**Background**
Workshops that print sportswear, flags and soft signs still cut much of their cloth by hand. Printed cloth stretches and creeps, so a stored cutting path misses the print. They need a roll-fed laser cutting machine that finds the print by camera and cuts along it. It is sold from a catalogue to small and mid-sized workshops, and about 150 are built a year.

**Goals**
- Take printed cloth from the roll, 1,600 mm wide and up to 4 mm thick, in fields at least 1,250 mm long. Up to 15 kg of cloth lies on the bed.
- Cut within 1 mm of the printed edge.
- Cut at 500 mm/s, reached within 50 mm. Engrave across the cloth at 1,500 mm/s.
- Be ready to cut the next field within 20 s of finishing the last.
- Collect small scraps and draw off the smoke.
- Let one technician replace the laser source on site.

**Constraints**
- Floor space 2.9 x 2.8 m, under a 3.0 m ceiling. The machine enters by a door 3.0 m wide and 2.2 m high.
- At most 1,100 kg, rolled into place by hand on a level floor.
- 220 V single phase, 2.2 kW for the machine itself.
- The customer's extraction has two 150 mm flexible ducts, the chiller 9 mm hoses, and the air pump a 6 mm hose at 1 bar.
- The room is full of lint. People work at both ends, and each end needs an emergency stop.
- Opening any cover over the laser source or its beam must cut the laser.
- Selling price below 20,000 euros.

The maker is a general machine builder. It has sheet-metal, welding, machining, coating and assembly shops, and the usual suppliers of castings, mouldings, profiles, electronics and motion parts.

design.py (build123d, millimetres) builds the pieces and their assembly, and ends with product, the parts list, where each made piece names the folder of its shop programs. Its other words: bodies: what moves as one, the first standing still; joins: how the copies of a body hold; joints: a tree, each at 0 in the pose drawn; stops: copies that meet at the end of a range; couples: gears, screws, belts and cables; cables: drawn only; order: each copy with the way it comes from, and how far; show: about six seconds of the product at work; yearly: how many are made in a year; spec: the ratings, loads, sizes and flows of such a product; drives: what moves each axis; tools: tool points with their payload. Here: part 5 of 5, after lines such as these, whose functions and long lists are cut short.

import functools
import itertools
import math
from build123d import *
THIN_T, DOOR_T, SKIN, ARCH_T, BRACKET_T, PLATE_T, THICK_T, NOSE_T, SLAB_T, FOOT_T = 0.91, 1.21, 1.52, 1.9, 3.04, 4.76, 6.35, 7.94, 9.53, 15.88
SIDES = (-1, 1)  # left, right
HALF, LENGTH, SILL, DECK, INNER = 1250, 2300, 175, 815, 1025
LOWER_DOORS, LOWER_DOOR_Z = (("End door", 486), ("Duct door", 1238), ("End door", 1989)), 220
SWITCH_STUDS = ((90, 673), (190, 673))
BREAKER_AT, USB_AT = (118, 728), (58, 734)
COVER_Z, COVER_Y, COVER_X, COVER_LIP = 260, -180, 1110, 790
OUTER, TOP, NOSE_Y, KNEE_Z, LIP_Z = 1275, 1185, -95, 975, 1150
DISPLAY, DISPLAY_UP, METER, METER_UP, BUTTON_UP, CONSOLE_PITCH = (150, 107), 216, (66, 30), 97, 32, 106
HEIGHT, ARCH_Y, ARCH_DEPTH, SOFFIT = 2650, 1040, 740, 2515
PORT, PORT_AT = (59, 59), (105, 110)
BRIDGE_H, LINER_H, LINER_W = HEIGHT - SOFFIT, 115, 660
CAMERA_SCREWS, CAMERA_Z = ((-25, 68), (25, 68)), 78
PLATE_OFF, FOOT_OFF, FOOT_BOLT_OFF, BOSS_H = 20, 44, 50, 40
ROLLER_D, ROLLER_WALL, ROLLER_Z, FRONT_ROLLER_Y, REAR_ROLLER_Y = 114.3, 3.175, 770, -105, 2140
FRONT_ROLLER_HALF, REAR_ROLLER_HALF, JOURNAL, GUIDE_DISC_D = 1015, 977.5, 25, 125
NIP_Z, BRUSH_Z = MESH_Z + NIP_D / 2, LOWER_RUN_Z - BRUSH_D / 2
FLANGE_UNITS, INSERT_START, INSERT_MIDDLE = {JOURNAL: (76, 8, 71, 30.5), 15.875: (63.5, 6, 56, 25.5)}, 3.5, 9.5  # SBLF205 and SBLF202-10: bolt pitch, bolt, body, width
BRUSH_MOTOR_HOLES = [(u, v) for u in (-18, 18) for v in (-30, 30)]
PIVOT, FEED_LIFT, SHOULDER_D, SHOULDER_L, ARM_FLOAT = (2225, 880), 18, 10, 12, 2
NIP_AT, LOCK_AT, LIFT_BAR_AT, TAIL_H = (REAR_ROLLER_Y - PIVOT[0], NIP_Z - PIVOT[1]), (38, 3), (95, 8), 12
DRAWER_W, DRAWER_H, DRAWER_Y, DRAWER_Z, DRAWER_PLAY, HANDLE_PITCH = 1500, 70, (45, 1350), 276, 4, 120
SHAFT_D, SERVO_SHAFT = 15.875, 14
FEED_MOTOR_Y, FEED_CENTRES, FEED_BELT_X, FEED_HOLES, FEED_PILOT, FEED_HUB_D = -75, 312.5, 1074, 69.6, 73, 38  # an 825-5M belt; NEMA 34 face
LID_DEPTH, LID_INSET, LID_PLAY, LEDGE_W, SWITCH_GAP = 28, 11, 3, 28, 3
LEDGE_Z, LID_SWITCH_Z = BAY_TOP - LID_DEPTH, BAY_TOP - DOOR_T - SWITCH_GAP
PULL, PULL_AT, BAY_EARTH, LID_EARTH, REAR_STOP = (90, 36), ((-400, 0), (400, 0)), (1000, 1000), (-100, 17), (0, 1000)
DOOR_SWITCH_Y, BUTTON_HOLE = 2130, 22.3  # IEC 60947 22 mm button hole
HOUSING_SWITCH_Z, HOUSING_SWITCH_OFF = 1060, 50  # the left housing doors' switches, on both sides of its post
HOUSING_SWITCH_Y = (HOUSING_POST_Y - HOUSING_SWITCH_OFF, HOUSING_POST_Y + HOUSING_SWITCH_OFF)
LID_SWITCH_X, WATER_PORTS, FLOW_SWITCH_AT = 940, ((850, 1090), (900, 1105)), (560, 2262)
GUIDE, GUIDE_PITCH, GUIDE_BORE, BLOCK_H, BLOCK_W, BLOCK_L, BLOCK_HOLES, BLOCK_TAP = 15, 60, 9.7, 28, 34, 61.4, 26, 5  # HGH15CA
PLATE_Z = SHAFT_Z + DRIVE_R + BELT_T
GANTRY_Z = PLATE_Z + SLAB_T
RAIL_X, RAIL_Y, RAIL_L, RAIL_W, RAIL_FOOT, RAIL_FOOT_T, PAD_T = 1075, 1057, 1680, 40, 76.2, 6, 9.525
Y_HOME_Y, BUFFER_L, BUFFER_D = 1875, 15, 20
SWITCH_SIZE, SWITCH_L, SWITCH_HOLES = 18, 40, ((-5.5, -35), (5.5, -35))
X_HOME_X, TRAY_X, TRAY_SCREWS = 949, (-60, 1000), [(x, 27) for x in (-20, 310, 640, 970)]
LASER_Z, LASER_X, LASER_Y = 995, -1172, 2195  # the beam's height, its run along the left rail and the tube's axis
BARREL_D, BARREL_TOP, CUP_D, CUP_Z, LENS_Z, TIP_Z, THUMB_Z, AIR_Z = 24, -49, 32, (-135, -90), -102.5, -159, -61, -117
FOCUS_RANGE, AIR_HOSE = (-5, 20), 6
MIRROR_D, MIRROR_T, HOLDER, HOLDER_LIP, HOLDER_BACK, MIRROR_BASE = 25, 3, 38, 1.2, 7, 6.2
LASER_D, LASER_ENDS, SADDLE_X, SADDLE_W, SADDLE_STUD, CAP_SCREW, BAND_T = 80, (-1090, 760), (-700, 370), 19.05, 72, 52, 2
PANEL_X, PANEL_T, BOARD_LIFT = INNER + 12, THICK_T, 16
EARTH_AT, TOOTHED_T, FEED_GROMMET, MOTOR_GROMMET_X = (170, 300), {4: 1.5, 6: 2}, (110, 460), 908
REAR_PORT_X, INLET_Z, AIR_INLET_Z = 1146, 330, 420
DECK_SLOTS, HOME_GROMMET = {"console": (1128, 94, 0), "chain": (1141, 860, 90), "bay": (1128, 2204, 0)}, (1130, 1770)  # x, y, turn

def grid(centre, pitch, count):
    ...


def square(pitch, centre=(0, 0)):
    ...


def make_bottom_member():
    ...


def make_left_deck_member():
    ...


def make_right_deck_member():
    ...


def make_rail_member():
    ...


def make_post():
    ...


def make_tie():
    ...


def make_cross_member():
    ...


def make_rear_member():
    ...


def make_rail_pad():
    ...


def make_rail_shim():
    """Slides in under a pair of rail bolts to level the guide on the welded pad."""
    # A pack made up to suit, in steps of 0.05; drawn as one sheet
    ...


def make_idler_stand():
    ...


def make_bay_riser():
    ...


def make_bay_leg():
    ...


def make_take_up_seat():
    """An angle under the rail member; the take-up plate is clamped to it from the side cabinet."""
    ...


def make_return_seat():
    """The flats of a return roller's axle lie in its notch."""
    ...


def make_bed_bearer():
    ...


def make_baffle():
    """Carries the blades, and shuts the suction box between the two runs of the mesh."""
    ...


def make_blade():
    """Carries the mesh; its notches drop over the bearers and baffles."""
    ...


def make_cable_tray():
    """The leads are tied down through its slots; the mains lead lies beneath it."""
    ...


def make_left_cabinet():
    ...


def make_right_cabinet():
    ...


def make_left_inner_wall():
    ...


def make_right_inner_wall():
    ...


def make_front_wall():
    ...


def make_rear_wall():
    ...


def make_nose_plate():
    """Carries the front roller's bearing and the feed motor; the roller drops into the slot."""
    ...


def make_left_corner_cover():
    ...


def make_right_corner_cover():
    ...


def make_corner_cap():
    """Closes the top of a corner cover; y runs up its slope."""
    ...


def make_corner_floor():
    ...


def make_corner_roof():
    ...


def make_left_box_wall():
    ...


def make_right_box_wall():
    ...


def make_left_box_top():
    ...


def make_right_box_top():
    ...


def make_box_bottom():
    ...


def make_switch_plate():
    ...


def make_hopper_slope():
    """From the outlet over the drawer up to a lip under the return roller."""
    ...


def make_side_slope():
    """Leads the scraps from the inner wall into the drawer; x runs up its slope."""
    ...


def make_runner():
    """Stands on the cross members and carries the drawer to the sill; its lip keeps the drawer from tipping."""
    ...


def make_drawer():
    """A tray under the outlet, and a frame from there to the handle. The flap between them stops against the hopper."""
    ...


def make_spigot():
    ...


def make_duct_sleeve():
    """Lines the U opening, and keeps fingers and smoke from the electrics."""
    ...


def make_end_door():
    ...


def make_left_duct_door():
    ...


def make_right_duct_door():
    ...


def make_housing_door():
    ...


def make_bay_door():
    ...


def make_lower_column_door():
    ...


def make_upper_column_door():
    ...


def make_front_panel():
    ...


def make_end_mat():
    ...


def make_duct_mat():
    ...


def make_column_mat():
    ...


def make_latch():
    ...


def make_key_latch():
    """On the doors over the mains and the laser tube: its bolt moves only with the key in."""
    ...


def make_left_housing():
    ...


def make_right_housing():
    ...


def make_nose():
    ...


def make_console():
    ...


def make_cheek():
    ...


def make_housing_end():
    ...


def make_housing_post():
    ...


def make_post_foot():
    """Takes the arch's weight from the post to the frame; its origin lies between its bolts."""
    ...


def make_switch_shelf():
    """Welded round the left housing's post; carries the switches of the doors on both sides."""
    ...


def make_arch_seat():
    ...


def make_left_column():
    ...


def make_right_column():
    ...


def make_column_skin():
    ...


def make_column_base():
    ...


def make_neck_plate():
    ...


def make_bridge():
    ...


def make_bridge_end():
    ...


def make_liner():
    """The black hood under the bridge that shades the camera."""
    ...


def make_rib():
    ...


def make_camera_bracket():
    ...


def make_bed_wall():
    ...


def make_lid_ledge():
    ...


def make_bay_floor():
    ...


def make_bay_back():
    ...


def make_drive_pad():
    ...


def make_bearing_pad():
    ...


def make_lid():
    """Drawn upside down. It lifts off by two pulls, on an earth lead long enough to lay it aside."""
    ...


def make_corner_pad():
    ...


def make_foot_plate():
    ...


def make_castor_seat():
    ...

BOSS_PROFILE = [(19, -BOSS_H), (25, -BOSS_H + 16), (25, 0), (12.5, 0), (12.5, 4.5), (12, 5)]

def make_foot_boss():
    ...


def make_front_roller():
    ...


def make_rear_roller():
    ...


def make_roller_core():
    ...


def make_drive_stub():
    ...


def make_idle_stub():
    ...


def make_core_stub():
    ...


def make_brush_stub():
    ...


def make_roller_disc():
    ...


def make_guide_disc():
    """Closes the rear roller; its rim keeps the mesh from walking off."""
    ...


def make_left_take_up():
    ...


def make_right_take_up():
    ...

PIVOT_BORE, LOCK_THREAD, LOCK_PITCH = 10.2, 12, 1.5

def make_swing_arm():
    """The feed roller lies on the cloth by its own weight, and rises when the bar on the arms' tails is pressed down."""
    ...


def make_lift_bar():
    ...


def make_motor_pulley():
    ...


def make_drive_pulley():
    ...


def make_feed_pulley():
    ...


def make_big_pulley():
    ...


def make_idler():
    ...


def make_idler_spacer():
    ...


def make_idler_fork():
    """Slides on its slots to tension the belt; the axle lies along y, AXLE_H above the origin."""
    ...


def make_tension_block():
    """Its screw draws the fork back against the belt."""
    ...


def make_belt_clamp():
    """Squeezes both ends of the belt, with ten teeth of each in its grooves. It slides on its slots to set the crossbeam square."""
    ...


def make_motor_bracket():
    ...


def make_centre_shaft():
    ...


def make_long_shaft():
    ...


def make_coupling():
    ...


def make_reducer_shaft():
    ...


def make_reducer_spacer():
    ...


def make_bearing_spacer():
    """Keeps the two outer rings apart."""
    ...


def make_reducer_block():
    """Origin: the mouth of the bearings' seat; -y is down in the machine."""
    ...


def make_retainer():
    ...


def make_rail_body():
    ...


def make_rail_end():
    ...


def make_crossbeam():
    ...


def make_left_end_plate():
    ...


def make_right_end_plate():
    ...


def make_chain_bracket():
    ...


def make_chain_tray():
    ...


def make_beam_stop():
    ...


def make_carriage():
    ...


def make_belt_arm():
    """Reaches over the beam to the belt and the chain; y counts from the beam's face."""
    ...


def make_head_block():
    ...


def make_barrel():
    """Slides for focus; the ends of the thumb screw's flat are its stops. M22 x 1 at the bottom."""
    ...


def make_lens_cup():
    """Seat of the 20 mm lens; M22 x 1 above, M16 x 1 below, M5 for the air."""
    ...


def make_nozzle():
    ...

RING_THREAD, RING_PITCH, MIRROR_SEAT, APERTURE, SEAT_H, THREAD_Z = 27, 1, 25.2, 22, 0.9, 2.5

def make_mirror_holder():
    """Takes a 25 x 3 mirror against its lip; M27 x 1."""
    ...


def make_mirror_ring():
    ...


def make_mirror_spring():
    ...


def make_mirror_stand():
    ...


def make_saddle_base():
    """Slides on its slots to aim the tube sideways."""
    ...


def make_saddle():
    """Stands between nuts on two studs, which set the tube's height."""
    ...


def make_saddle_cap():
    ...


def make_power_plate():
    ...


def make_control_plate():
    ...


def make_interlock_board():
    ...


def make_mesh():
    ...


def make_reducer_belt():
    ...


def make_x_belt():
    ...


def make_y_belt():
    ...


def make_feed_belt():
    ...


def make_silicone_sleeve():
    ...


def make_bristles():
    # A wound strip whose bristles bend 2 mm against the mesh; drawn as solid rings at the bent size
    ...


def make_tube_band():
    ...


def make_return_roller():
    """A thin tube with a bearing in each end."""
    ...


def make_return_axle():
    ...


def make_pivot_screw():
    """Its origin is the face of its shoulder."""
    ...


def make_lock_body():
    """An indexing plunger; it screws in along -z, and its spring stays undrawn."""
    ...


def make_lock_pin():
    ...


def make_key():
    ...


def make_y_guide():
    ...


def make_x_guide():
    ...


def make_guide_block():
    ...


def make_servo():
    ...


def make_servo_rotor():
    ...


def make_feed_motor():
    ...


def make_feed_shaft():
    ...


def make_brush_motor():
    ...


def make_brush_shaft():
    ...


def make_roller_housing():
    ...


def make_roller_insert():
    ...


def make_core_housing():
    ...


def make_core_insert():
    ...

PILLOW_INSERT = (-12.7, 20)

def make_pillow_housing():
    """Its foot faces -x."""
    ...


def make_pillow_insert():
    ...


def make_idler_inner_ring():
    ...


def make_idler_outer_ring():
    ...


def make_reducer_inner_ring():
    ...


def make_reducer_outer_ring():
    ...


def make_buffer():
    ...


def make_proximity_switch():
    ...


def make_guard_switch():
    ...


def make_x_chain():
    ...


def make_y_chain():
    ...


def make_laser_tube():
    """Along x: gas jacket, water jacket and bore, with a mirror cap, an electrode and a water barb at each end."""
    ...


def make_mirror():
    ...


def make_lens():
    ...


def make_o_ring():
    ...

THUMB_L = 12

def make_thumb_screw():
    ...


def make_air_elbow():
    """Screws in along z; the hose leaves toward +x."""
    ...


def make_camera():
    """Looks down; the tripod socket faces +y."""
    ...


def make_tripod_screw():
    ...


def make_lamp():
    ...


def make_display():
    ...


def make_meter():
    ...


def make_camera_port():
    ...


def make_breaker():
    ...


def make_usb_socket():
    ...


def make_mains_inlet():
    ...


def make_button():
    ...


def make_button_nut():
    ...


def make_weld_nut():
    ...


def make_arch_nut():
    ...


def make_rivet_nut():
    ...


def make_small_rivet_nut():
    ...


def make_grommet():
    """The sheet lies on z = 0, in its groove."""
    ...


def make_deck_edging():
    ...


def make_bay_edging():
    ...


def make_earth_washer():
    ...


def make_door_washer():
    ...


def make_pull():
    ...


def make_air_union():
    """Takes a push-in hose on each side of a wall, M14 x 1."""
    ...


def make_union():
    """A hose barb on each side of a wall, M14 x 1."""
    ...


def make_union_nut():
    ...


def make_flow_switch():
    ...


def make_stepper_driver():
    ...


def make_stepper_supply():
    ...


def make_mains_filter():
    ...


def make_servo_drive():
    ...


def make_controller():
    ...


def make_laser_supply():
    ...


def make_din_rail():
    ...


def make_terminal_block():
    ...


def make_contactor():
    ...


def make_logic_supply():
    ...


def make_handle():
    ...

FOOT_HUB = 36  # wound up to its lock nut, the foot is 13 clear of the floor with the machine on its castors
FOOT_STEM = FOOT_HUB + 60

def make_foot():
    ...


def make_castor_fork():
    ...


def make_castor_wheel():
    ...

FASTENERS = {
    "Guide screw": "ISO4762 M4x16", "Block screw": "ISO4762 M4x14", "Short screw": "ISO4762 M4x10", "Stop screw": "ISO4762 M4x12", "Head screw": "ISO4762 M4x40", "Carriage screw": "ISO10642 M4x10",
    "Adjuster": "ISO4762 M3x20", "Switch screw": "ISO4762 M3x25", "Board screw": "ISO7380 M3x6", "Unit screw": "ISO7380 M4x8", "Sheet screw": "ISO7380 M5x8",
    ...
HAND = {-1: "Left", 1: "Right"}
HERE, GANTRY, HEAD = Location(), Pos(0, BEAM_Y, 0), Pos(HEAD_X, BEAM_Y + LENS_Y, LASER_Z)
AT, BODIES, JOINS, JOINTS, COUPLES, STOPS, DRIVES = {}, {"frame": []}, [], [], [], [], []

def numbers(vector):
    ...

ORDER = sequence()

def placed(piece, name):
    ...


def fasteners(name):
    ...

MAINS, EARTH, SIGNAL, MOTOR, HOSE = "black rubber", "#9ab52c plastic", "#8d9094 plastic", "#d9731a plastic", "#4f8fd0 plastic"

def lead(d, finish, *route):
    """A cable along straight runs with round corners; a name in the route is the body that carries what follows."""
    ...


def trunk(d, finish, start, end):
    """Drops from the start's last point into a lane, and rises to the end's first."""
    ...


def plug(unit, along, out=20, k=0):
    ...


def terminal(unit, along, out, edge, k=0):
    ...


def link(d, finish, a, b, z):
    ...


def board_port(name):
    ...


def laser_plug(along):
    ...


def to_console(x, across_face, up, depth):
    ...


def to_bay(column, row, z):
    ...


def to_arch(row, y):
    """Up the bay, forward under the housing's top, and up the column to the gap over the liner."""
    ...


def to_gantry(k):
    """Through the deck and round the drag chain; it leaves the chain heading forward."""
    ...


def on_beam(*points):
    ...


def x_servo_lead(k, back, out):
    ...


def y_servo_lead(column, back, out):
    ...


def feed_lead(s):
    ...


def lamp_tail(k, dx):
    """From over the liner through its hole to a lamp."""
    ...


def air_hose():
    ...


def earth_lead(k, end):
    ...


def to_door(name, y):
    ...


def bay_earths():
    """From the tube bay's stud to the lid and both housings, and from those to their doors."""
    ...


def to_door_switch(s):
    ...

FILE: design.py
def housing_switch_leads():
    """From the left bay door's switch over the bed wall to those of the left housing's doors, all in series."""
    tail, (front, rear), z, over = SWITCH_GAP + SWITCH_L - OUTER, HOUSING_SWITCH_Y, HOUSING_SWITCH_Z + SWITCH_SIZE / 2, LIP_Z + 10
    x, low = tail + 27, GANTRY_Z + SWITCH_SIZE / 2 + 6
    return [lead(4, SIGNAL, (tail, DOOR_SWITCH_Y, low), (x, DOOR_SWITCH_Y, low), (x, DOOR_SWITCH_Y, over), (x, rear + 4, over), (x, rear + 4, z), (tail, rear + 4, z)),
            lead(4, SIGNAL, (tail, rear - 4, z), (x, rear - 4, z), (x, front, z), (tail, front, z))]


def harness():
    breaker, (front, back), flow_z = HALF - SKIN - 45, LASER_ENDS, GANTRY_Z + 14
    (flow_x, flow_y), (outlet, inlet) = FLOW_SWITCH_AT, WATER_PORTS
    home, x_home, half = (RAIL_X + RAIL_W / 2 + SWITCH_SIZE / 2, Y_HOME_Y), to_gantry(2), CONSOLE_PITCH / 2
    lid_switch = (LID_SWITCH_X, LENGTH - 2 * ARCH_T - LEDGE_W - SWITCH_SIZE / 2)
    camera_z, port = SOFFIT + CAMERA_Z, (INNER + PORT_AT[0], ARCH_Y - ARCH_DEPTH / 2 + 35, TOP + PORT_AT[1])
    return [
        # 220 V
        lead(8, MAINS, (REAR_PORT_X, LENGTH - 30, INLET_Z), *[(REAR_PORT_X, y, z) for y, z in ((2170, INLET_Z), (2170, 185), (108, 185), (108, BREAKER_AT[1] - 8))], (breaker, 108, BREAKER_AT[1] - 8)),
        trunk(8, MAINS, [(breaker, 128, BREAKER_AT[1] - 8), (1135, 128, BREAKER_AT[1] - 8)], plug("Mains filter", 0)),
        link(8, MAINS, (*plug("Mains filter", 0)[0][:2], 430), terminal("Terminal block", 10, 20, -1), 560),
        lead(4, EARTH, terminal("Terminal block", -20, 20, -1), (PANEL_X + PANEL_T + 20, 320, 520), (PANEL_X + PANEL_T + 20, EARTH_AT[0], 520), (INNER + 3, EARTH_AT[0], 400), (INNER + 3, EARTH_AT[0], EARTH_AT[1] + 3)),
        link(4, EARTH, terminal("Terminal block", -26, 28, -1), (HALF - 8, SWITCH_STUDS[1][0], SWITCH_STUDS[1][1] - 2), 590),
        *[earth_lead(k, to_door(*door_at)) for k, door_at in enumerate(LOWER_DOORS)],
        earth_lead(3, [*to_bay(-1.5, 1, BAY_EARTH[1]), (BAY_EARTH[0], 2240, BAY_EARTH[1]), (BAY_EARTH[0], LENGTH - 16, BAY_EARTH[1])]), *bay_earths(),
        link(8, MAINS, terminal("Terminal block", 15, 20, 1), terminal("Contactor", 0, 20, 1), 720),
        link(6, MAINS, terminal("Terminal block", -10, 20, 1), terminal("Logic supply", 0, 20, 1), 738),
        trunk(6, MAINS, [terminal("Contactor", -12, 58, -1)], plug("Stepper supply", -20)),
        trunk(6, MAINS, [terminal("Contactor", -4, 62, -1)], plug("Servo drive", -14, 60)),
        trunk(6, MAINS, plug("Servo drive", -14, 75), plug("Servo drive", -14, 75, 1)),
        link(6, MAINS, terminal("Contactor", 4, 20, -1), terminal("Contactor", 4, 20, -1, 1), 575),
        trunk(6, MAINS, [terminal("Contactor", -8, 66, -1, 1)], laser_plug(-120)),
        # 48 V and 24 V
        *[trunk(5, MAINS, plug("Stepper supply", 10 + 15 * k, 35), plug("Stepper driver", 12, 60, k)) for k in (0, 1)],
        trunk(5, MAINS, [terminal("Logic supply", 15, 85, -1)], board_port("supply")),
        *[trunk(4, SIGNAL, [terminal("Contactor", 12, 68, -1, k)], board_port(name)) for k, name in enumerate(("coil", "laser coil"))],
        trunk(5, SIGNAL, plug("Controller", 84), board_port("controller")),
        # commands
        *[trunk(5, SIGNAL, plug("Controller", -84 + 12 * k), plug("Servo drive", 0, 30, k)) for k in (0, 1)],
        *[trunk(4, SIGNAL, plug("Controller", -60 + 12 * k), plug("Stepper driver", 0, 30, k)) for k in (0, 1)],
        trunk(4, SIGNAL, plug("Controller", 70), laser_plug(-90)), trunk(4, SIGNAL, board_port("permit"), laser_plug(-70)),
        # motors and encoders
        trunk(6, MOTOR, plug("Servo drive", 14, 100), x_servo_lead(0, 82, 42)), trunk(6, SIGNAL, plug("Servo drive", 14, 115), x_servo_lead(1, 111, 40)),
        trunk(6, MOTOR, plug("Servo drive", 14, 100, 1), y_servo_lead(-1.5, 82, 42)), trunk(6, SIGNAL, plug("Servo drive", 14, 115, 1), y_servo_lead(-0.5, 111, 40)),
        *[trunk(6, MOTOR, plug("Stepper driver", -12, 75, k), feed_lead(s)) for k, s in enumerate(SIDES)],
        trunk(5, MOTOR, board_port("brush"), [(INNER + 145, REAR_ROLLER_Y, BRUSH_Z), (INNER + 120, REAR_ROLLER_Y, BRUSH_Z)]),
        # switches and console
        trunk(4, SIGNAL, plug("Controller", 10), [*x_home, (*x_home[-1][:2], GANTRY_Z + 16), (1030, x_home[-1][1], GANTRY_Z + 16), *on_beam((1030, -100, -9), (1030, 40, -9), (X_HOME_X, 40, -9), (X_HOME_X, 15, -9))]),
        trunk(4, SIGNAL, plug("Controller", 24), [(*HOME_GROMMET, 848), (*home, 848), (*home, PLATE_Z - SWITCH_GAP - SWITCH_L)]),
        trunk(4, SIGNAL, board_port("lid"), [*to_bay(1.5, 1, 1060), (*lid_switch, 1060), (*lid_switch, LID_SWITCH_Z - SWITCH_L)]),
        *[trunk(4, SIGNAL, board_port(HAND[s].lower() + " door"), to_door_switch(s)) for s in SIDES], *housing_switch_leads(),
        trunk(4, SIGNAL, board_port("rear stop"), [*to_bay(0.5, 0, 1040), (1134, 2245, 1040), (REAR_STOP[0], 2245, 1040), (REAR_STOP[0], 2245, REAR_STOP[1]), (REAR_STOP[0], LENGTH - 42, REAR_STOP[1])]),
        trunk(4, SIGNAL, board_port("flow"), [*to_bay(0.5, 1, 980), (900, 2250, 980), (flow_x, flow_y, 980), (flow_x, flow_y, GANTRY_Z + 26)]),
        trunk(4, SIGNAL, board_port("stop"), to_console(1150, half, BUTTON_UP, 42)), trunk(4, SIGNAL, board_port("laser"), to_console(1106, -half, BUTTON_UP, 42)),
        trunk(4, SIGNAL, board_port("meter"), to_console(1141, half, METER_UP, 22)),
        trunk(5, SIGNAL, plug("Controller", -30), to_console(1128, 0, DISPLAY_UP, 28)),
        trunk(4, SIGNAL, plug("Controller", -16), [(1155, 160, 640), (HALF - 10, 160, 640), (HALF - 10, USB_AT[0], 640), (HALF - 10, USB_AT[0], USB_AT[1] - 14)]),
        # arch
        trunk(4, SIGNAL, plug("Controller", 40), [*to_arch(0, 3), (110, ARCH_Y + 3, LOFT_Z), (110, ARCH_Y + 3, camera_z), (50, ARCH_Y + 3, camera_z)]),
        lead(4, SIGNAL, port, (port[0] - 5, ARCH_Y - 100, port[2]), (port[0] - 15, ARCH_Y - 100, LOFT_Z), (200, ARCH_Y - 3, LOFT_Z), (110, ARCH_Y - 3, LOFT_Z), (110, ARCH_Y - 3, camera_z - 10), (50, ARCH_Y - 3, camera_z - 10)),
        trunk(3, MAINS, board_port("lamps"), [*to_arch(1, 60), *lamp_tail(3, 3)]),
        *[lead(3, MAINS, *lamp_tail(a, -3)[::-1], *lamp_tail(b, 3)) for a, b in ((3, 2), (2, 0), (0, 1))],
        # tube, water and air: hoses go over their barbs and are tied, and the anode has a silicone cap; drawn to the tips only
        trunk(6, "#c0281e plastic", laser_plug(120), [*to_bay(1.5, -1, 1070), (back - 12, LASER_Y, 1070), (back - 12, LASER_Y, LASER_Z + 32)]),
        trunk(3, MAINS, laser_plug(90), to_console(1120, 12 - half, METER_UP, 22)),
        trunk(3, MAINS, to_console(1113, -12 - half, METER_UP, 22)[::-1], [*to_bay(0.5, -1, 1075), (900, 2130, 1075), (front + 62, 2130, 1075), (front + 62, LASER_Y, 1075), (front + 62, LASER_Y, LASER_Z + 32)]),
        lead(11, "clear", (inlet[0], LENGTH - 26, inlet[1]), (inlet[0], LASER_Y, inlet[1]), (back - 45, LASER_Y, inlet[1]), (back - 45, LASER_Y, LASER_Z + 42)),
        lead(11, "clear", (front + 40, LASER_Y, LASER_Z + 42), (front + 40, LASER_Y, 1110), (front + 140, flow_y, 1110), (flow_x - 130, flow_y, 1110), (flow_x - 130, flow_y, flow_z), (flow_x - 48, flow_y, flow_z)),
        lead(11, "clear", (flow_x + 48, flow_y, flow_z), (flow_x + 140, flow_y, flow_z), (outlet[0], 2225, 1000), (outlet[0], 2225, outlet[1]), (outlet[0], LENGTH - 26, outlet[1])),
        trunk(AIR_HOSE, HOSE, [(REAR_PORT_X, LENGTH - 26, AIR_INLET_Z), (REAR_PORT_X + 10, 2230, AIR_INLET_Z)], air_hose())]


LOFT_Z = SOFFIT + (LINER_H + BRIDGE_H) / 2

# Rails
#   220 V 16 A: inlet, breaker, filter, terminals; from there the logic supply, and through the main contactor the servo drives, the stepper supply and the laser contactor, which feeds the laser supply.
#   Earth: terminals to studs on the frame, the tube bay, the switch plate and the three doors over the mains; from the bay to the lid, both housings, both bay doors
#   and the right housing's other doors; the servos by a core of their motor leads.
#   48 V 10 A: stepper supply to both stepper drivers.   24 V 10 A: logic supply to the interlock board (fuse 6.3 A), and on to the controller, which feeds keypad and camera coupler.
#   Up to 28 kV 30 mA: laser supply to the tube's anode (red lead), and back from its cathode through the console's left meter. The right meter counts the hours that the laser supply is on.
# Motors
#   X servo, 2.8 A (8.4 peak): servo drive 1; motor and encoder leads through the Y chain.   Y servo: servo drive 2; motor and encoder leads up the bay. Level axes, no brakes.
#   Leads and hose in the chains are of the continuous-flex kind, rated for 5 and 3 diameters of radius.
#   Two feed steppers, 4 A: a stepper driver each; leads through the inner and front walls.   Brush, 1.8 A, and four lamps, 1.5 A: a MOSFET each on the board.
# Inputs
#   X and Y home switches: controller; they sense the aluminium carriage and end plate 3 mm past the working area.
#   The console's right button and the one over the feed roller are emergency stops, in series with the main contactor's coil: they cut drives, brush and laser.
#   The left button and the switches of the lid, both bay doors and both left housing doors are in series with the laser contactor's coil: they cut the laser's mains, and the axes can still be set up.
#   Each contactor holds itself by its auxiliary contact, so once it has dropped it stays off until the keypad's reset key pulses the board's two start relays.
#   Flow switch: feeds the board's permit relay, whose contact closes the laser supply's water input.   Camera: power and trigger from the controller, pictures to the column's USB port.
CABLES = harness()


if __name__ == "__main__":
    assembly = Compound(children=[
        *placed(make_bottom_member(), "Bottom member"),  # Bottom member
        *placed(make_rail_member(), "Rail member"),  # Rail member
        *placed(make_left_deck_member(), "Left deck member"),  # Left deck member
        *placed(make_post(), "Post"),  # Post
        *placed(make_tie(), "Tie"),  # Tie
        *placed(make_left_inner_wall(), "Left inner wall"),  # Left inner wall
        *placed(make_left_cabinet(), "Left cabinet"),  # Left cabinet
        *placed(make_spigot(), "Spigot"),  # Spigot
        *placed(make_duct_sleeve(), "Duct sleeve"),  # Duct sleeve
        *placed(make_take_up_seat(), "Take-up seat"),  # Take-up seat
        *placed(make_return_seat(), "Return seat"),  # Return seat
        *placed(make_rail_pad(), "Rail pad"),  # Rail pad
        *placed(make_idler_stand(), "Idler stand"),  # Idler stand
        *placed(make_bay_riser(), "Bay riser"),  # Bay riser
        *placed(make_bay_leg(), "Bay leg"),  # Bay leg
        *placed(make_right_deck_member(), "Right deck member"),  # Right deck member
        *placed(make_right_inner_wall(), "Right inner wall"),  # Right inner wall
        *placed(make_right_cabinet(), "Right cabinet"),  # Right cabinet
        *placed(make_cable_tray(), "Cable tray"),  # Cable tray
        *fasteners("Wall standoff"),  # Wall standoff
        *fasteners("Earth stud"),  # Earth stud
        *fasteners("Plate stud"),  # Plate stud
        *placed(make_cross_member(), "Cross member"),  # Cross member
        *placed(make_rear_member(), "Rear member"),  # Rear member
        *placed(make_bed_bearer(), "Bed bearer"),  # Bed bearer
        *placed(make_baffle(), "Baffle"),  # Baffle
        *placed(make_runner(), "Runner"),  # Runner
        *placed(make_hopper_slope(), "Hopper slope"),  # Hopper slope
        *placed(make_side_slope(), "Side slope"),  # Side slope
        *placed(make_front_wall(), "Front wall"),  # Front wall
        *placed(make_rear_wall(), "Rear wall"),  # Rear wall
        *placed(make_nose_plate(), "Nose plate"),  # Nose plate
        *placed(make_corner_pad(), "Corner pad"),  # Corner pad
        *placed(make_weld_nut(), "Weld nut"),  # Weld nut
        *placed(make_foot_plate(), "Foot plate"),  # Foot plate
        *placed(make_foot_boss(), "Foot boss"),  # Foot boss
        *placed(make_castor_seat(), "Castor seat"),  # Castor seat
        *placed(make_castor_fork(), "Castor fork"),  # Castor fork
        *placed(make_castor_wheel(), "Castor wheel"),  # Castor wheel
        *fasteners("Foot nut"),  # Foot nut
        *placed(make_foot(), "Foot"),  # Foot
        *fasteners("Foot bolt"),  # Foot bolt
        *fasteners("Castor bolt"),  # Castor bolt
        *placed(make_return_axle(), "Return axle"),  # Return axle
        *placed(make_return_roller(), "Return roller"),  # Return roller
        *placed(make_blade(), "Blade"),  # Blade
        *placed(make_drawer(), "Drawer"),  # Drawer
        *placed(make_handle(), "Handle"),  # Handle
        *fasteners("Sheet screw"),  # Sheet screw
        *placed(make_front_roller(), "Front roller"),  # Front roller
        *placed(make_drive_stub(), "Drive stub"),  # Drive stub
        *placed(make_roller_disc(), "Roller disc"),  # Roller disc
        *placed(make_rear_roller(), "Rear roller"),  # Rear roller
        *placed(make_idle_stub(), "Idle stub"),  # Idle stub
        *placed(make_guide_disc(), "Guide disc"),  # Guide disc
        *placed(make_roller_core(), "Roller core"),  # Roller core
        *placed(make_silicone_sleeve(), "Silicone sleeve"),  # Silicone sleeve
        *placed(make_core_stub(), "Core stub"),  # Core stub
        *placed(make_bristles(), "Bristles"),  # Bristles
        *placed(make_brush_stub(), "Brush stub"),  # Brush stub
        *placed(make_left_take_up(), "Left take-up"),  # Left take-up
        *fasteners("Lift stop"),  # Lift stop
        *placed(make_roller_housing(), "Roller housing"),  # Roller housing
        *placed(make_roller_insert(), "Roller insert"),  # Roller insert
        *fasteners("Bearing set screw"),  # Bearing set screw
        *fasteners("Frame bolt"),  # Frame bolt
        *placed(make_core_housing(), "Core housing"),  # Core housing
        *placed(make_core_insert(), "Core insert"),  # Core insert
        *fasteners("Core bearing screw"),  # Core bearing screw
        *placed(make_rivet_nut(), "Rivet nut"),  # Rivet nut
        *fasteners("Long frame bolt"),  # Long frame bolt
        *fasteners("Take-up washer"),  # Take-up washer
        *fasteners("Take-up bolt"),  # Take-up bolt
        *fasteners("Washer"),  # Washer
        *fasteners("Take-up screw"),  # Take-up screw
        *placed(make_feed_motor(), "Feed motor"),  # Feed motor
        *placed(make_feed_shaft(), "Feed shaft"),  # Feed shaft
        *placed(make_key(), "Key"),  # Key
        *placed(make_feed_pulley(), "Feed pulley"),  # Feed pulley
        *placed(make_drive_pulley(), "Drive pulley"),  # Drive pulley
        *fasteners("Hub set screw"),  # Hub set screw
        *placed(make_feed_belt(), "Feed belt"),  # Feed belt
        *fasteners("Feed motor screw"),  # Feed motor screw
        *placed(make_right_take_up(), "Right take-up"),  # Right take-up
        *placed(make_brush_motor(), "Brush motor"),  # Brush motor
        *placed(make_brush_shaft(), "Brush shaft"),  # Brush shaft
        *placed(make_mesh(), "Mesh"),  # Mesh
        *placed(make_swing_arm(), "Swing arm"),  # Swing arm
        *placed(make_lift_bar(), "Lift bar"),  # Lift bar
        *placed(make_lock_body(), "Lock body"),  # Lock body
        *placed(make_lock_pin(), "Lock pin"),  # Lock pin
        *placed(make_pivot_screw(), "Pivot screw"),  # Pivot screw
        *fasteners("Motor screw"),  # Motor screw
        *placed(make_power_plate(), "Power plate"),  # Power plate
        *placed(make_stepper_driver(), "Stepper driver"),  # Stepper driver
        *placed(make_stepper_supply(), "Stepper supply"),  # Stepper supply
        *placed(make_mains_filter(), "Mains filter"),  # Mains filter
        *fasteners("Unit screw"),  # Unit screw
        *placed(make_din_rail(), "DIN rail"),  # DIN rail
        *placed(make_terminal_block(), "Terminal block"),  # Terminal block
        *placed(make_contactor(), "Contactor"),  # Contactor
        *placed(make_logic_supply(), "Logic supply"),  # Logic supply
        *fasteners("Cover screw"),  # Cover screw
        *placed(make_control_plate(), "Control plate"),  # Control plate
        *placed(make_servo_drive(), "Servo drive"),  # Servo drive
        *placed(make_controller(), "Controller"),  # Controller
        *fasteners("Board standoff"),  # Board standoff
        *placed(make_interlock_board(), "Interlock board"),  # Interlock board
        *fasteners("Board screw"),  # Board screw
        *placed(make_switch_plate(), "Switch plate"),  # Switch plate
        *placed(make_laser_supply(), "Laser supply"),  # Laser supply
        *placed(make_grommet(), "Grommet"),  # Grommet
        *placed(make_earth_washer(), "Earth washer"),  # Earth washer
        *fasteners("Earth nut"),  # Earth nut
        *fasteners("Plate nut"),  # Plate nut
        *placed(make_breaker(), "Breaker"),  # Breaker
        *placed(make_usb_socket(), "USB socket"),  # USB socket
        *placed(make_mains_inlet(), "Mains inlet"),  # Mains inlet
        *placed(make_air_union(), "Air union"),  # Air union
        *placed(make_union_nut(), "Union nut"),  # Union nut
        *placed(make_small_rivet_nut(), "Small rivet nut"),  # Small rivet nut
        *placed(make_deck_edging(), "Deck edging"),  # Deck edging
        *placed(make_bay_floor(), "Bay floor"),  # Bay floor
        *placed(make_bed_wall(), "Bed wall"),  # Bed wall
        *placed(make_bay_back(), "Bay back"),  # Bay back
        *placed(make_drive_pad(), "Drive pad"),  # Drive pad
        *placed(make_bearing_pad(), "Bearing pad"),  # Bearing pad
        *fasteners("Clinch nut"),  # Clinch nut
        *placed(make_bay_edging(), "Bay edging"),  # Bay edging
        *placed(make_saddle_base(), "Saddle base"),  # Saddle base
        *fasteners("Saddle stud"),  # Saddle stud
        *fasteners("Saddle nut"),  # Saddle nut
        *placed(make_saddle(), "Saddle"),  # Saddle
        *placed(make_laser_tube(), "Laser tube"),  # Laser tube
        *placed(make_tube_band(), "Tube band"),  # Tube band
        *placed(make_saddle_cap(), "Saddle cap"),  # Saddle cap
        *placed(make_flow_switch(), "Flow switch"),  # Flow switch
        *placed(make_union(), "Union"),  # Union
        *fasteners("Guide screw"),  # Guide screw
        *placed(make_mirror_stand(), "Mirror stand"),  # Mirror stand
        *fasteners("Stand screw"),  # Stand screw
        *placed(make_mirror_holder(), "Mirror holder"),  # Mirror holder
        *placed(make_mirror(), "Mirror"),  # Mirror
        *placed(make_mirror_ring(), "Mirror ring"),  # Mirror ring
        *placed(make_mirror_spring(), "Mirror spring"),  # Mirror spring
        *fasteners("Adjuster"),  # Adjuster
        *placed(make_lid_ledge(), "Lid ledge"),  # Lid ledge
        *fasteners("Ledge screw"),  # Ledge screw
        *placed(make_proximity_switch(), "Proximity switch"),  # Proximity switch
        *placed(make_guard_switch(), "Guard switch"),  # Guard switch
        *fasteners("Switch screw"),  # Switch screw
        *fasteners("Switch nut"),  # Switch nut
        *placed(make_lid(), "Lid"),  # Lid
        *placed(make_pull(), "Pull"),  # Pull
        *placed(make_big_pulley(), "Big pulley"),  # Big pulley
        *placed(make_centre_shaft(), "Centre shaft"),  # Centre shaft
        *placed(make_pillow_housing(), "Pillow housing"),  # Pillow housing
        *placed(make_pillow_insert(), "Pillow insert"),  # Pillow insert
        *fasteners("Heavy bolt"),  # Heavy bolt
        *placed(make_coupling(), "Coupling"),  # Coupling
        *placed(make_long_shaft(), "Long shaft"),  # Long shaft
        *placed(make_guide_block(), "Guide block"),  # Guide block
        *placed(make_rail_body(), "Rail body"),  # Rail body
        *placed(make_y_guide(), "Y guide"),  # Y guide
        *placed(make_buffer(), "Buffer"),  # Buffer
        *placed(make_rail_end(), "Rail end"),  # Rail end
        *placed(make_idler_fork(), "Idler fork"),  # Idler fork
        *placed(make_idler(), "Idler"),  # Idler
        *placed(make_idler_inner_ring(), "Idler inner ring"),  # Idler inner ring
        *placed(make_idler_outer_ring(), "Idler outer ring"),  # Idler outer ring
        *placed(make_idler_spacer(), "Idler spacer"),  # Idler spacer
        *fasteners("Idler pin"),  # Idler pin
        *fasteners("Fork screw"),  # Fork screw
        *placed(make_tension_block(), "Tension block"),  # Tension block
        *fasteners("Tension screw"),  # Tension screw
        *placed(make_y_belt(), "Y belt"),  # Y belt
        *fasteners("Rail screw"),  # Rail screw
        *placed(make_rail_shim(), "Rail shim"),  # Rail shim
        *fasteners("Bracket screw"),  # Bracket screw
        *placed(make_motor_bracket(), "Motor bracket"),  # Motor bracket
        *placed(make_servo(), "Servo"),  # Servo
        *placed(make_servo_rotor(), "Servo rotor"),  # Servo rotor
        *placed(make_motor_pulley(), "Motor pulley"),  # Motor pulley
        *placed(make_reducer_belt(), "Reducer belt"),  # Reducer belt
        *placed(make_carriage(), "Carriage"),  # Carriage
        *placed(make_crossbeam(), "Crossbeam"),  # Crossbeam
        *placed(make_x_guide(), "X guide"),  # X guide
        *fasteners("Carriage screw"),  # Carriage screw
        *placed(make_belt_arm(), "Belt arm"),  # Belt arm
        *placed(make_beam_stop(), "Beam stop"),  # Beam stop
        *fasteners("Stop screw"),  # Stop screw
        *placed(make_left_end_plate(), "Left end plate"),  # Left end plate
        *placed(make_right_end_plate(), "Right end plate"),  # Right end plate
        *placed(make_reducer_block(), "Reducer block"),  # Reducer block
        *placed(make_reducer_shaft(), "Reducer shaft"),  # Reducer shaft
        *placed(make_reducer_inner_ring(), "Reducer inner ring"),  # Reducer inner ring
        *placed(make_reducer_outer_ring(), "Reducer outer ring"),  # Reducer outer ring
        *placed(make_bearing_spacer(), "Bearing spacer"),  # Bearing spacer
        *placed(make_retainer(), "Retainer"),  # Retainer
        *fasteners("Short screw"),  # Short screw
        *placed(make_reducer_spacer(), "Reducer spacer"),  # Reducer spacer
        *placed(make_x_belt(), "X belt"),  # X belt
        *placed(make_chain_tray(), "Chain tray"),  # Chain tray
        *placed(make_x_chain(), "X chain"),  # X chain
        *placed(make_belt_clamp(), "Belt clamp"),  # Belt clamp
        *placed(make_head_block(), "Head block"),  # Head block
        *placed(make_barrel(), "Barrel"),  # Barrel
        *placed(make_thumb_screw(), "Thumb screw"),  # Thumb screw
        *placed(make_lens_cup(), "Lens cup"),  # Lens cup
        *placed(make_lens(), "Lens"),  # Lens
        *placed(make_o_ring(), "O-ring"),  # O-ring
        *placed(make_nozzle(), "Nozzle"),  # Nozzle
        *placed(make_air_elbow(), "Air elbow"),  # Air elbow
        *fasteners("Head screw"),  # Head screw
        *placed(make_chain_bracket(), "Chain bracket"),  # Chain bracket
        *fasteners("Block screw"),  # Block screw
        *placed(make_y_chain(), "Y chain"),  # Y chain
        *placed(make_left_corner_cover(), "Left corner cover"),  # Left corner cover
        *placed(make_left_box_wall(), "Left box wall"),  # Left box wall
        *placed(make_corner_cap(), "Corner cap"),  # Corner cap
        *placed(make_left_box_top(), "Left box top"),  # Left box top
        *placed(make_box_bottom(), "Box bottom"),  # Box bottom
        *placed(make_corner_floor(), "Corner floor"),  # Corner floor
        *placed(make_corner_roof(), "Corner roof"),  # Corner roof
        *placed(make_left_housing(), "Left housing"),  # Left housing
        *placed(make_nose(), "Nose"),  # Nose
        *placed(make_cheek(), "Cheek"),  # Cheek
        *placed(make_housing_end(), "Housing end"),  # Housing end
        *placed(make_arch_seat(), "Arch seat"),  # Arch seat
        *placed(make_housing_post(), "Housing post"),  # Housing post
        *placed(make_post_foot(), "Post foot"),  # Post foot
        *placed(make_switch_shelf(), "Switch shelf"),  # Switch shelf
        *placed(make_arch_nut(), "Arch nut"),  # Arch nut
        *placed(make_right_corner_cover(), "Right corner cover"),  # Right corner cover
        *placed(make_right_box_wall(), "Right box wall"),  # Right box wall
        *placed(make_right_box_top(), "Right box top"),  # Right box top
        *placed(make_right_housing(), "Right housing"),  # Right housing
        *placed(make_console(), "Console"),  # Console
        *placed(make_display(), "Display"),  # Display
        *placed(make_meter(), "Ammeter"),  # Ammeter
        *placed(make_meter(), "Meter"),  # Meter
        *placed(make_button(), "Button"),  # Button
        *placed(make_button_nut(), "Button nut"),  # Button nut
        *placed(make_bridge(), "Bridge"),  # Bridge
        *placed(make_liner(), "Liner"),  # Liner
        *placed(make_rib(), "Rib"),  # Rib
        *placed(make_left_column(), "Left column"),  # Left column
        *placed(make_column_skin(), "Column skin"),  # Column skin
        *placed(make_column_base(), "Column base"),  # Column base
        *placed(make_neck_plate(), "Neck plate"),  # Neck plate
        *placed(make_bridge_end(), "Bridge end"),  # Bridge end
        *placed(make_right_column(), "Right column"),  # Right column
        *placed(make_camera_port(), "Camera port"),  # Camera port
        *placed(make_lamp(), "Lamp"),  # Lamp

        *placed(make_camera_bracket(), "Camera bracket"),  # Camera bracket
        *placed(make_camera(), "Camera"),  # Camera
        *placed(make_tripod_screw(), "Tripod screw"),  # Tripod screw
        *placed(make_front_panel(), "Front panel"),  # Front panel
        *placed(make_latch(), "Latch"),  # Latch
        *placed(make_key_latch(), "Key latch"),  # Key latch
        *placed(make_end_door(), "End door"),  # End door
        *placed(make_left_duct_door(), "Left duct door"),  # Left duct door
        *placed(make_housing_door(), "Housing door"),  # Housing door
        *placed(make_bay_door(), "Bay door"),  # Bay door
        *placed(make_lower_column_door(), "Lower column door"),  # Lower column door
        *placed(make_upper_column_door(), "Upper column door"),  # Upper column door
        *placed(make_door_washer(), "Door washer"),  # Door washer
        *placed(make_end_mat(), "End mat"),  # End mat
        *placed(make_duct_mat(), "Duct mat"),  # Duct mat
        *placed(make_column_mat(), "Column mat"),  # Column mat
        *placed(make_right_duct_door(), "Right duct door"),  # Right duct door
    ])


# ---------------------------------------------------------------- the product

GREY, YELLOW, DOOR_GREY, DARK, BLACK = "#d6d7d8 paint", "#d9b32f paint", "#77797b paint", "#55575a paint", "#141414 paint"
ANODISED = "#141414 anodised"
STEEL, SHEET, ALUMINIUM = "mild steel S235", "steel DC01", "aluminium 6061-T6"
COARSE = {3: 0.5, 4: 0.7, 5: 0.8, 6: 1, 8: 1.25, 10: 1.5, 12: 1.75, 16: 2}


def made(material, finish, *names, **more):
    return {name: {"folder": name.lower().replace(" ", "_").replace("-", "_"), "material": material, "finish": finish, **more} for name in names}


def bought(name, material, finish, grams=None, **more):
    return {"bought": name, "material": material, "finish": finish, **({"grams": grams} if grams else {}), **more}


def thread(male, d, start, end, pitch=None, at=(0, 0)):
    """Along z."""
    return {"male": male, "d": d, "pitch": pitch or COARSE[d], "from": [*at, start], "to": [*at, end]}


def tapped(d, centres, start, end):
    return [thread(False, d, start, end, at=at) for at in centres]


def set_screw_thread(bore, end):
    return [{"male": False, "d": 5, "pitch": COARSE[5], "from": [bore / 2 + 7, 0, end - 4], "to": [bore / 2, 0, end - 4]}]


SERVO_NAME, FEED_NAME = "AC servo motor 400 W 220 V 1.27 N m 3000 rpm with 17-bit encoder, 60 mm flange", "NEMA 34 stepper gear motor 5:1, 48 V 4 A, 12 N m running and 20 N m at stall, keyed 5/8 shaft"
BRUSH_NAME, CASTOR_NAME = "DC gear motor 24 V 30 W 100 rpm", "swivel castor 100 mm with 140 x 110 top plate, 143 high, 600 kg"
ROLLER_BEARING, CORE_BEARING, PILLOW_BEARING = "flange bearing unit SBLF205", "flange bearing unit SBLF202-10", "pillow block UCP202-10"
RETURN_NAME, LOCK_NAME = "conveyor roller 50 x 1.5, 2024 long, on a 12 axle with flats", "spring indexing plunger M12 x 1.5 with 6 mm pin and rest position"
PIECES = {
    **made(STEEL, GREY, "Bottom member", "Left deck member", "Right deck member", "Rail member", "Post", "Tie", "Cross member", "Rear member", "Rail pad", "Idler stand", "Bay riser", "Bay leg", "Bed bearer", "Nose plate",
           "Column base", "Neck plate", "Bay floor", "Drive pad", "Bearing pad", "Left take-up", "Right take-up", "Take-up seat", "Return seat"),
    **made(SHEET, GREY, "Left cabinet", "Right cabinet", "Left inner wall", "Right inner wall", "Front wall", "Rear wall", "Left corner cover", "Right corner cover", "Corner cap", "Corner floor", "Corner roof", "Cable tray", "Left box wall",
           "Right box wall", "Left box top", "Right box top", "Box bottom", "Hopper slope", "Side slope", "Baffle", "Runner", "Left column", "Right column", "Column skin", "Bridge", "Bridge end", "Bed wall", "Bay back", "Lid"),
    **made(SHEET, YELLOW, "Left housing", "Right housing", "Nose", "Console", "Cheek", "Housing end"),
    **made(STEEL, YELLOW, "Arch seat", "Post foot", "Switch shelf"),
    **made(STEEL, GREY, "Housing post"),
    **made(SHEET, DOOR_GREY, "End door", "Left duct door", "Right duct door", "Housing door", "Bay door", "Lower column door", "Upper column door", "Front panel", "Switch plate"),
    **made(SHEET, BLACK, "Spigot", "Duct sleeve", "Liner", "Rib", "Chain tray", "Retainer"),
    **made(STEEL, BLACK, "Camera bracket", "Motor bracket", "Beam stop", "Mirror stand", "Saddle base"),
    **made(STEEL, DARK, "Corner pad", "Castor seat"),
    **made(STEEL, "zinc steel", "Foot plate", "Rail end", "Swing arm"),
    **made(STEEL, GREY, "Front roller", "Rear roller", "Roller core", "Drive stub", "Idle stub", "Core stub", "Brush stub", "Roller disc", "Guide disc"),
    **made(STEEL, "zinc steel", "Foot boss", threads=[thread(False, 16, -BOSS_H, BOSS_PROFILE[-1][1])]),
    **made("galvanised steel DX51D", "zinc steel", "Drawer", "Lid ledge", "Rail shim"),
    **made("aluminium 5052-H32", "aluminium", "Power plate", "Control plate"),
    **made("stainless steel 304", "stainless steel", "Blade"),
    **made("steel C45", "blackened steel", "Centre shaft", "Long shaft", "Coupling", "Reducer shaft", "Tension block"),
    **made(ALUMINIUM, "aluminium", "Motor pulley", "Drive pulley", "Feed pulley", "Big pulley", "Idler", "Idler spacer", "Reducer spacer", "Bearing spacer", "Idler fork", "Lift bar"),
    **made("aluminium 6063-T6", "aluminium", "Rail body"),
    **made("aluminium 6063-T6", ANODISED, "Crossbeam"),
    **made(ALUMINIUM, ANODISED, "Left end plate", "Right end plate", "Chain bracket", "Belt clamp", "Reducer block", "Carriage", "Belt arm", "Head block"),
    **made(ALUMINIUM, ANODISED, "Barrel", threads=[thread(True, 22, -97.5, -92, 1)]),
    **made(ALUMINIUM, ANODISED, "Lens cup", threads=[thread(False, 22, CUP_Z[1], -98.5, 1), thread(False, 16, CUP_Z[0], CUP_Z[0] + 9, 1)]),
    **made(ALUMINIUM, ANODISED, "Nozzle", threads=[thread(True, 16, CUP_Z[0] + 7, CUP_Z[0] + 2, 1)]),
    **made(ALUMINIUM, ANODISED, "Mirror holder", threads=[thread(False, RING_THREAD, HOLDER_BACK, THREAD_Z, RING_PITCH)]),
    **made("brass C360", "brass", "Mirror ring", threads=[thread(True, RING_THREAD, MIRROR_T, 6.5, RING_PITCH)]),
    **made("stainless steel 304", "stainless steel", "Mirror spring"),
    **made("acetal (POM)", "black plastic", "Saddle", "Saddle cap"),
    **made("FR4", "green plastic", "Interlock board"),
    **{name: {"bought": size} for name, size in FASTENERS.items()},
    "Ledge screw": {"bought": FASTENERS["Ledge screw"], "finish": "blackened steel"},
    "Adjuster": bought("socket screw M3 x 20 with polyamide locking patch", STEEL, "blackened steel", 1.3, threads=[thread(True, 3, -20, 0)]),
    "Idler inner ring": {"bought": "BEARING 608"}, "Idler outer ring": {"bought": "BEARING 608"},
    "Reducer inner ring": {"bought": "BEARING 6203"}, "Reducer outer ring": {"bought": "BEARING 6203"}, "O-ring": {"bought": "ORING 17x1.5"},
    "Weld nut": bought("hexagon weld nut DIN 929 M10", STEEL, "steel", 10, threads=[thread(False, 10, 0, 8)]),
    "Rivet nut": bought("knurled rivet nut M8, for an 11 mm hole", STEEL, "zinc steel", 6, threads=[thread(False, 8, -6, -16)]),
    "Arch nut": bought("hexagon weld nut DIN 929 M8", STEEL, "steel", 5, threads=[thread(False, 8, 0, 6.4)]),
    "Small rivet nut": bought("knurled rivet nut M5, for a 7 mm hole", STEEL, "zinc steel", 2, threads=[thread(False, 5, -3.75, -10)]),
    "Deck edging": bought("rubber edge grommet for a 62 x 46 opening in 1.5 mm sheet", "rubber", "black rubber", 6),
    "Bay edging": bought("rubber edge grommet for a 62 x 46 opening in 3 mm sheet", "rubber", "black rubber", 7),
    "Door washer": bought("toothed lock washer DIN 6798 A 4.3", "spring steel", "zinc steel", 0.15),
    "Air union": bought("push-in bulkhead union M14 x 1 for 6 mm hose", "brass C360", "brass", 24, threads=[thread(True, 14, -10, 0, 1)]),
    "Grommet": bought("rubber grommet for a 25 mm hole", "rubber", "black rubber", 3), "Earth washer": bought("toothed lock washer DIN 6798 A 6.4", "spring steel", "zinc steel", 0.4),
    "Latch": bought("snap-in flush slam latch 26 x 41", "PA6", "black plastic", 12), "Key latch": bought("snap-in flush slam latch 26 x 41 with key lock", "PA6", "black plastic", 25),
    "End mat": bought("flame-retardant nylon filter mat 5 mm with self-adhesive edge, 390 x 79", "PA6", "black plastic", 6),
    "Duct mat": bought("flame-retardant nylon filter mat 5 mm with self-adhesive edge, 680 x 79", "PA6", "black plastic", 11),
    "Column mat": bought("flame-retardant nylon filter mat 5 mm with self-adhesive edge, 480 x 106", "PA6", "black plastic", 10),
    "Handle": bought("bow handle 120 mm", "PA6", "black plastic", 40, threads=tapped(5, grid((0, 0), (HANDLE_PITCH, 0), (2, 1)), 0, 12)),
    "Pull": bought("snap-in flush pull 90 x 36", "ABS", "#c9ccd0 plastic", 18),
    "Foot": bought("levelling foot M16 x 60, 62 mm base", STEEL, "zinc steel", 420, threads=[thread(True, 16, FOOT_STEM, FOOT_HUB)]),
    "Castor fork": bought(CASTOR_NAME, STEEL, "zinc steel", 2100), "Castor wheel": bought(CASTOR_NAME, "PA6", "#a9abad plastic", 260),
    "Mesh": bought("herringbone wire mesh conveyor belt 1930 wide with splice rod", "stainless steel 304", "#4b4d50 paint", 42000),
    "Return roller": bought(RETURN_NAME, STEEL, "zinc steel", 3800), "Return axle": bought(RETURN_NAME, STEEL, "zinc steel", 1810),
    "Lock body": bought(LOCK_NAME, STEEL, "blackened steel", 18, threads=[thread(True, LOCK_THREAD, -NOSE_T, 0, LOCK_PITCH)]), "Lock pin": bought(LOCK_NAME, "steel C45", "blackened steel", 16),
    "Pivot screw": bought("shoulder screw ISO 7379 10 x 12, M8", "alloy steel 42CrMo4", "blackened steel", 22, threads=[thread(True, 8, -13, 0)]),
    "Key": bought("parallel key 3/16 x 3/16 x 25, round ends", "steel C45", "steel", 4),
    "Silicone sleeve": bought("silicone roller sleeve 60 x 43, 1900 long", "silicone", "#c9ccd0 plastic", 2800),
    "Bristles": bought("spiral nylon brush strip coil for a 44.5 core, 20 high, 1900 long", "PA6", "black plastic", 1900),
    "Reducer belt": bought("timing belt HTD 350-5M-15", "rubber", "black rubber", 20), "Feed belt": bought("timing belt HTD 825-5M-15", "rubber", "black rubber", 47),
    "X belt": bought("steel-cord timing belt HTD 5M-15, 4760 long", "TPU", "black rubber", 290), "Y belt": bought("steel-cord timing belt HTD 5M-15, 3690 long", "TPU", "black rubber", 230),
    "X guide": bought("linear guide rail HGR15, 1920 long", "hardened shaft steel", "blackened steel", 2780), "Y guide": bought("linear guide rail HGR15, 1680 long", "hardened shaft steel", "steel", 2440),
    "Guide block": bought("linear guide block HGH15CA with wipers", "hardened shaft steel", "blackened steel", 180, threads=tapped(4, square(BLOCK_HOLES), BLOCK_H, BLOCK_H - BLOCK_TAP)),
    "Servo": bought(SERVO_NAME, ALUMINIUM, BLACK, 950), "Servo rotor": bought(SERVO_NAME, "steel C45", "steel", 350),
    "Feed motor": bought(FEED_NAME, STEEL, BLACK, 3700, threads=tapped(6, square(FEED_HOLES), 0, -11)), "Feed shaft": bought(FEED_NAME, "steel C45", "steel", 500),
    "Brush motor": bought(BRUSH_NAME, ALUMINIUM, BLACK, 1400, threads=tapped(5, [(v, u) for u, v in BRUSH_MOTOR_HOLES], 0, -12)), "Brush shaft": bought(BRUSH_NAME, "steel C45", "steel", 160),
    "Roller housing": bought(ROLLER_BEARING, "cast iron", DARK, 260), "Roller insert": bought(ROLLER_BEARING, "bearing steel 100Cr6", "steel", 150, threads=set_screw_thread(JOURNAL, FLANGE_UNITS[JOURNAL][3])),
    "Core housing": bought(CORE_BEARING, "cast iron", DARK, 140), "Core insert": bought(CORE_BEARING, "bearing steel 100Cr6", "steel", 100, threads=set_screw_thread(SHAFT_D, FLANGE_UNITS[SHAFT_D][3])),
    "Pillow housing": bought(PILLOW_BEARING, "cast iron", DARK, 480), "Pillow insert": bought(PILLOW_BEARING, "bearing steel 100Cr6", "steel", 150, threads=set_screw_thread(SHAFT_D, PILLOW_INSERT[1])),
    "Buffer": bought("rubber buffer 20 x 15 with M6 stud", "rubber", "black rubber", 10, threads=[thread(True, 6, -8, 0)]),
    "Proximity switch": bought("two-wire all-metal inductive proximity switch 18 mm square, 24 V 0.2 A, 5 mm range on steel and aluminium", "ABS", "black plastic", 45),
    "Guard switch": bought("plunger door interlock switch 18 mm square, 24 V 3 A", "PA6", "black plastic", 30),
    "X chain": bought("drag chain 10 x 18 with end brackets", "PA6", "black plastic", 170), "Y chain": bought("drag chain 20 x 33 with end brackets", "PA6", "black plastic", 420),
    "Laser tube": bought("water-cooled CO2 laser tube 150 W, 80 x 1850, 30 mA", "glass", "clear", 4800), "Tube band": bought("silicone band 79 x 19 x 2.5", "silicone", "black rubber", 12),
    "Mirror": bought("molybdenum laser mirror 25 x 3", "stainless steel 304", "chrome", 15),
    "Lens": bought("zinc selenide lens 20 mm, f 63.5", "glass", "#e0a428 plastic", 4),
    "Thumb screw": bought("knurled thumb screw M4 x 12", STEEL, "blackened steel", 7, threads=[thread(True, 4, -THUMB_L, 0)]),
    "Air elbow": bought("push-in elbow M5 for 6 mm hose", "PA6", "black plastic", 5, threads=[thread(True, 5, -4, 0)]),
    "Camera": bought("mirrorless camera 24 MP with 15-45 mm lens and 24 V supply coupler", "PC", "black plastic", 490, threads=[{"male": False, "d": 6.35, "pitch": 1.27, "from": [0, 43, 0], "to": [0, 35, 0]}]),
    "Tripod screw": bought("tripod screw 1/4-20 x 9", STEEL, "blackened steel", 15, threads=[thread(True, 6.35, -9, 0, 1.27)]),
    "Lamp": bought("LED bar lamp 24 V 9 W, 600 long", ALUMINIUM, "#303030 plastic", 220),
    "Display": bought("laser controller keypad with 7 inch LCD, 24 V", "ABS", "#eceef0 plastic", 350), "Meter": bought("panel hour meter 70 x 34, 24 V", "ABS", "#9a9da0 plastic", 45),
    "Ammeter": bought("loop-powered panel milliammeter 70 x 34, 50 mA", "ABS", "#9a9da0 plastic", 45),
    "Button": bought("latching mushroom stop button 22 mm, 1 NC, 24 V 3 A", "PC", "#d21f26 plastic", 45, threads=[thread(True, 22, -14, 0, 1.5)]),
    "Button nut": bought("ring nut M22 x 1.5", "PA6", "black plastic", 2, threads=[thread(False, 22, 0, 6, 1.5)]),
    "Camera port": bought("snap-in panel port with two USB sockets", "ABS", "black plastic", 60), "USB socket": bought("snap-in USB panel socket", "ABS", "black plastic", 12),
    "Breaker": bought("two-pole rocker circuit breaker 250 V 16 A", "PC", "black plastic", 70), "Mains inlet": bought("mains inlet IEC C20 250 V 16 A", "PA6", "black plastic", 25),
    "Union": bought("bulkhead hose union M14 x 1 with 9 mm barbs", "brass C360", "brass", 32, threads=[thread(True, 14, -10, 0, 1)]),
    "Union nut": bought("lock nut M14 x 1", "brass C360", "brass", 7, threads=[thread(False, 14, 0, 5, 1)]),
    "Flow switch": bought("water flow switch 1 l/min with 9 mm barbs, 24 V", "PA6", "black plastic", 60),
    "Stepper driver": bought("stepper driver 48 V 7.2 A", ALUMINIUM, BLACK, 570), "Stepper supply": bought("power supply 230 V to 48 V 10 A", ALUMINIUM, "aluminium", 1100),
    "Mains filter": bought("mains filter 250 V 16 A", STEEL, "zinc steel", 450), "Servo drive": bought("AC servo drive 220 V 400 W, 8.4 A peak", "PC", "#3a3d42 plastic", 900),
    "Controller": bought("laser motion controller 24 V with vision input, 4 axes", STEEL, BLACK, 700), "Laser supply": bought("CO2 laser power supply 230 V 150 W, 32 mA, with fan", ALUMINIUM, BLACK, 4200),
    "DIN rail": bought("DIN rail TH35, 410 long", STEEL, "zinc steel", 140), "Terminal block": bought("DIN rail terminal block, 10 ways, 32 A", "PA6", "#9a9da0 plastic", 110),
    "Contactor": bought("contactor 230 V 18 A with 24 V coil and auxiliary contact", "PA6", "#e4e4e0 plastic", 350), "Logic supply": bought("DIN rail power supply 230 V to 24 V 10 A", ALUMINIUM, "aluminium", 1000)}

SHOW = [{"move": {"feed": 360, "brush": 720, "x": -900, "y": 500}, "seconds": 1.5}, {"light": True, "seconds": 0.5}, {"move": {"x": -800, "y": -700}, "seconds": 1},
        {"move": {"x": 500}, "seconds": 0.9}, {"move": {"x": 680, "y": -250}, "seconds": 0.5}, {"move": {"x": 450, "y": 300}, "seconds": 0.6},
        {"move": {"x": -750}, "seconds": 0.8}, {"move": {"x": -800, "y": -700}, "seconds": 0.8}, {"move": {"x": 0, "y": 0, "feed": 720, "brush": 1440}, "seconds": 1.2}]

PARENTS = {joint["moves"]: joint["on"] for joint in JOINTS}


def depth(body):
    return 1 + depth(PARENTS[body]) if body in PARENTS else 0


product = {
    "name": "Vision CO2 laser cutter with conveyor bed and camera arch", "yearly": 150, "pieces": PIECES, "bodies": BODIES, "joins": JOINS,
    "joints": sorted(JOINTS, key=lambda joint: (depth(joint["on"]), joint["type"] != "slide")), "stops": STOPS, "couples": COUPLES, "drives": DRIVES,
    "tools": [{"on": "Nozzle-1", "at": numbers((HEAD * Pos(0, 0, TIP_Z)).position), "payload_kg": 0}],
    "cables": CABLES, "show": SHOW,
    "order": ORDER,
    "spec": {"size": [2 * OUTER, PIVOT[0] + LIFT_BAR_AT[0] + 11 - COVER_Y, HEIGHT], "grams": 950000, "volts": 220, "watts": 2200,
             "flows": [{"of": "air", "bar": 1, "in": numbers((AT["Air elbow"][0] * Pos(6, 0, 11)).position), "out": numbers((HEAD * Pos(0, 0, TIP_Z + 4)).position), "bore": 2}]}}
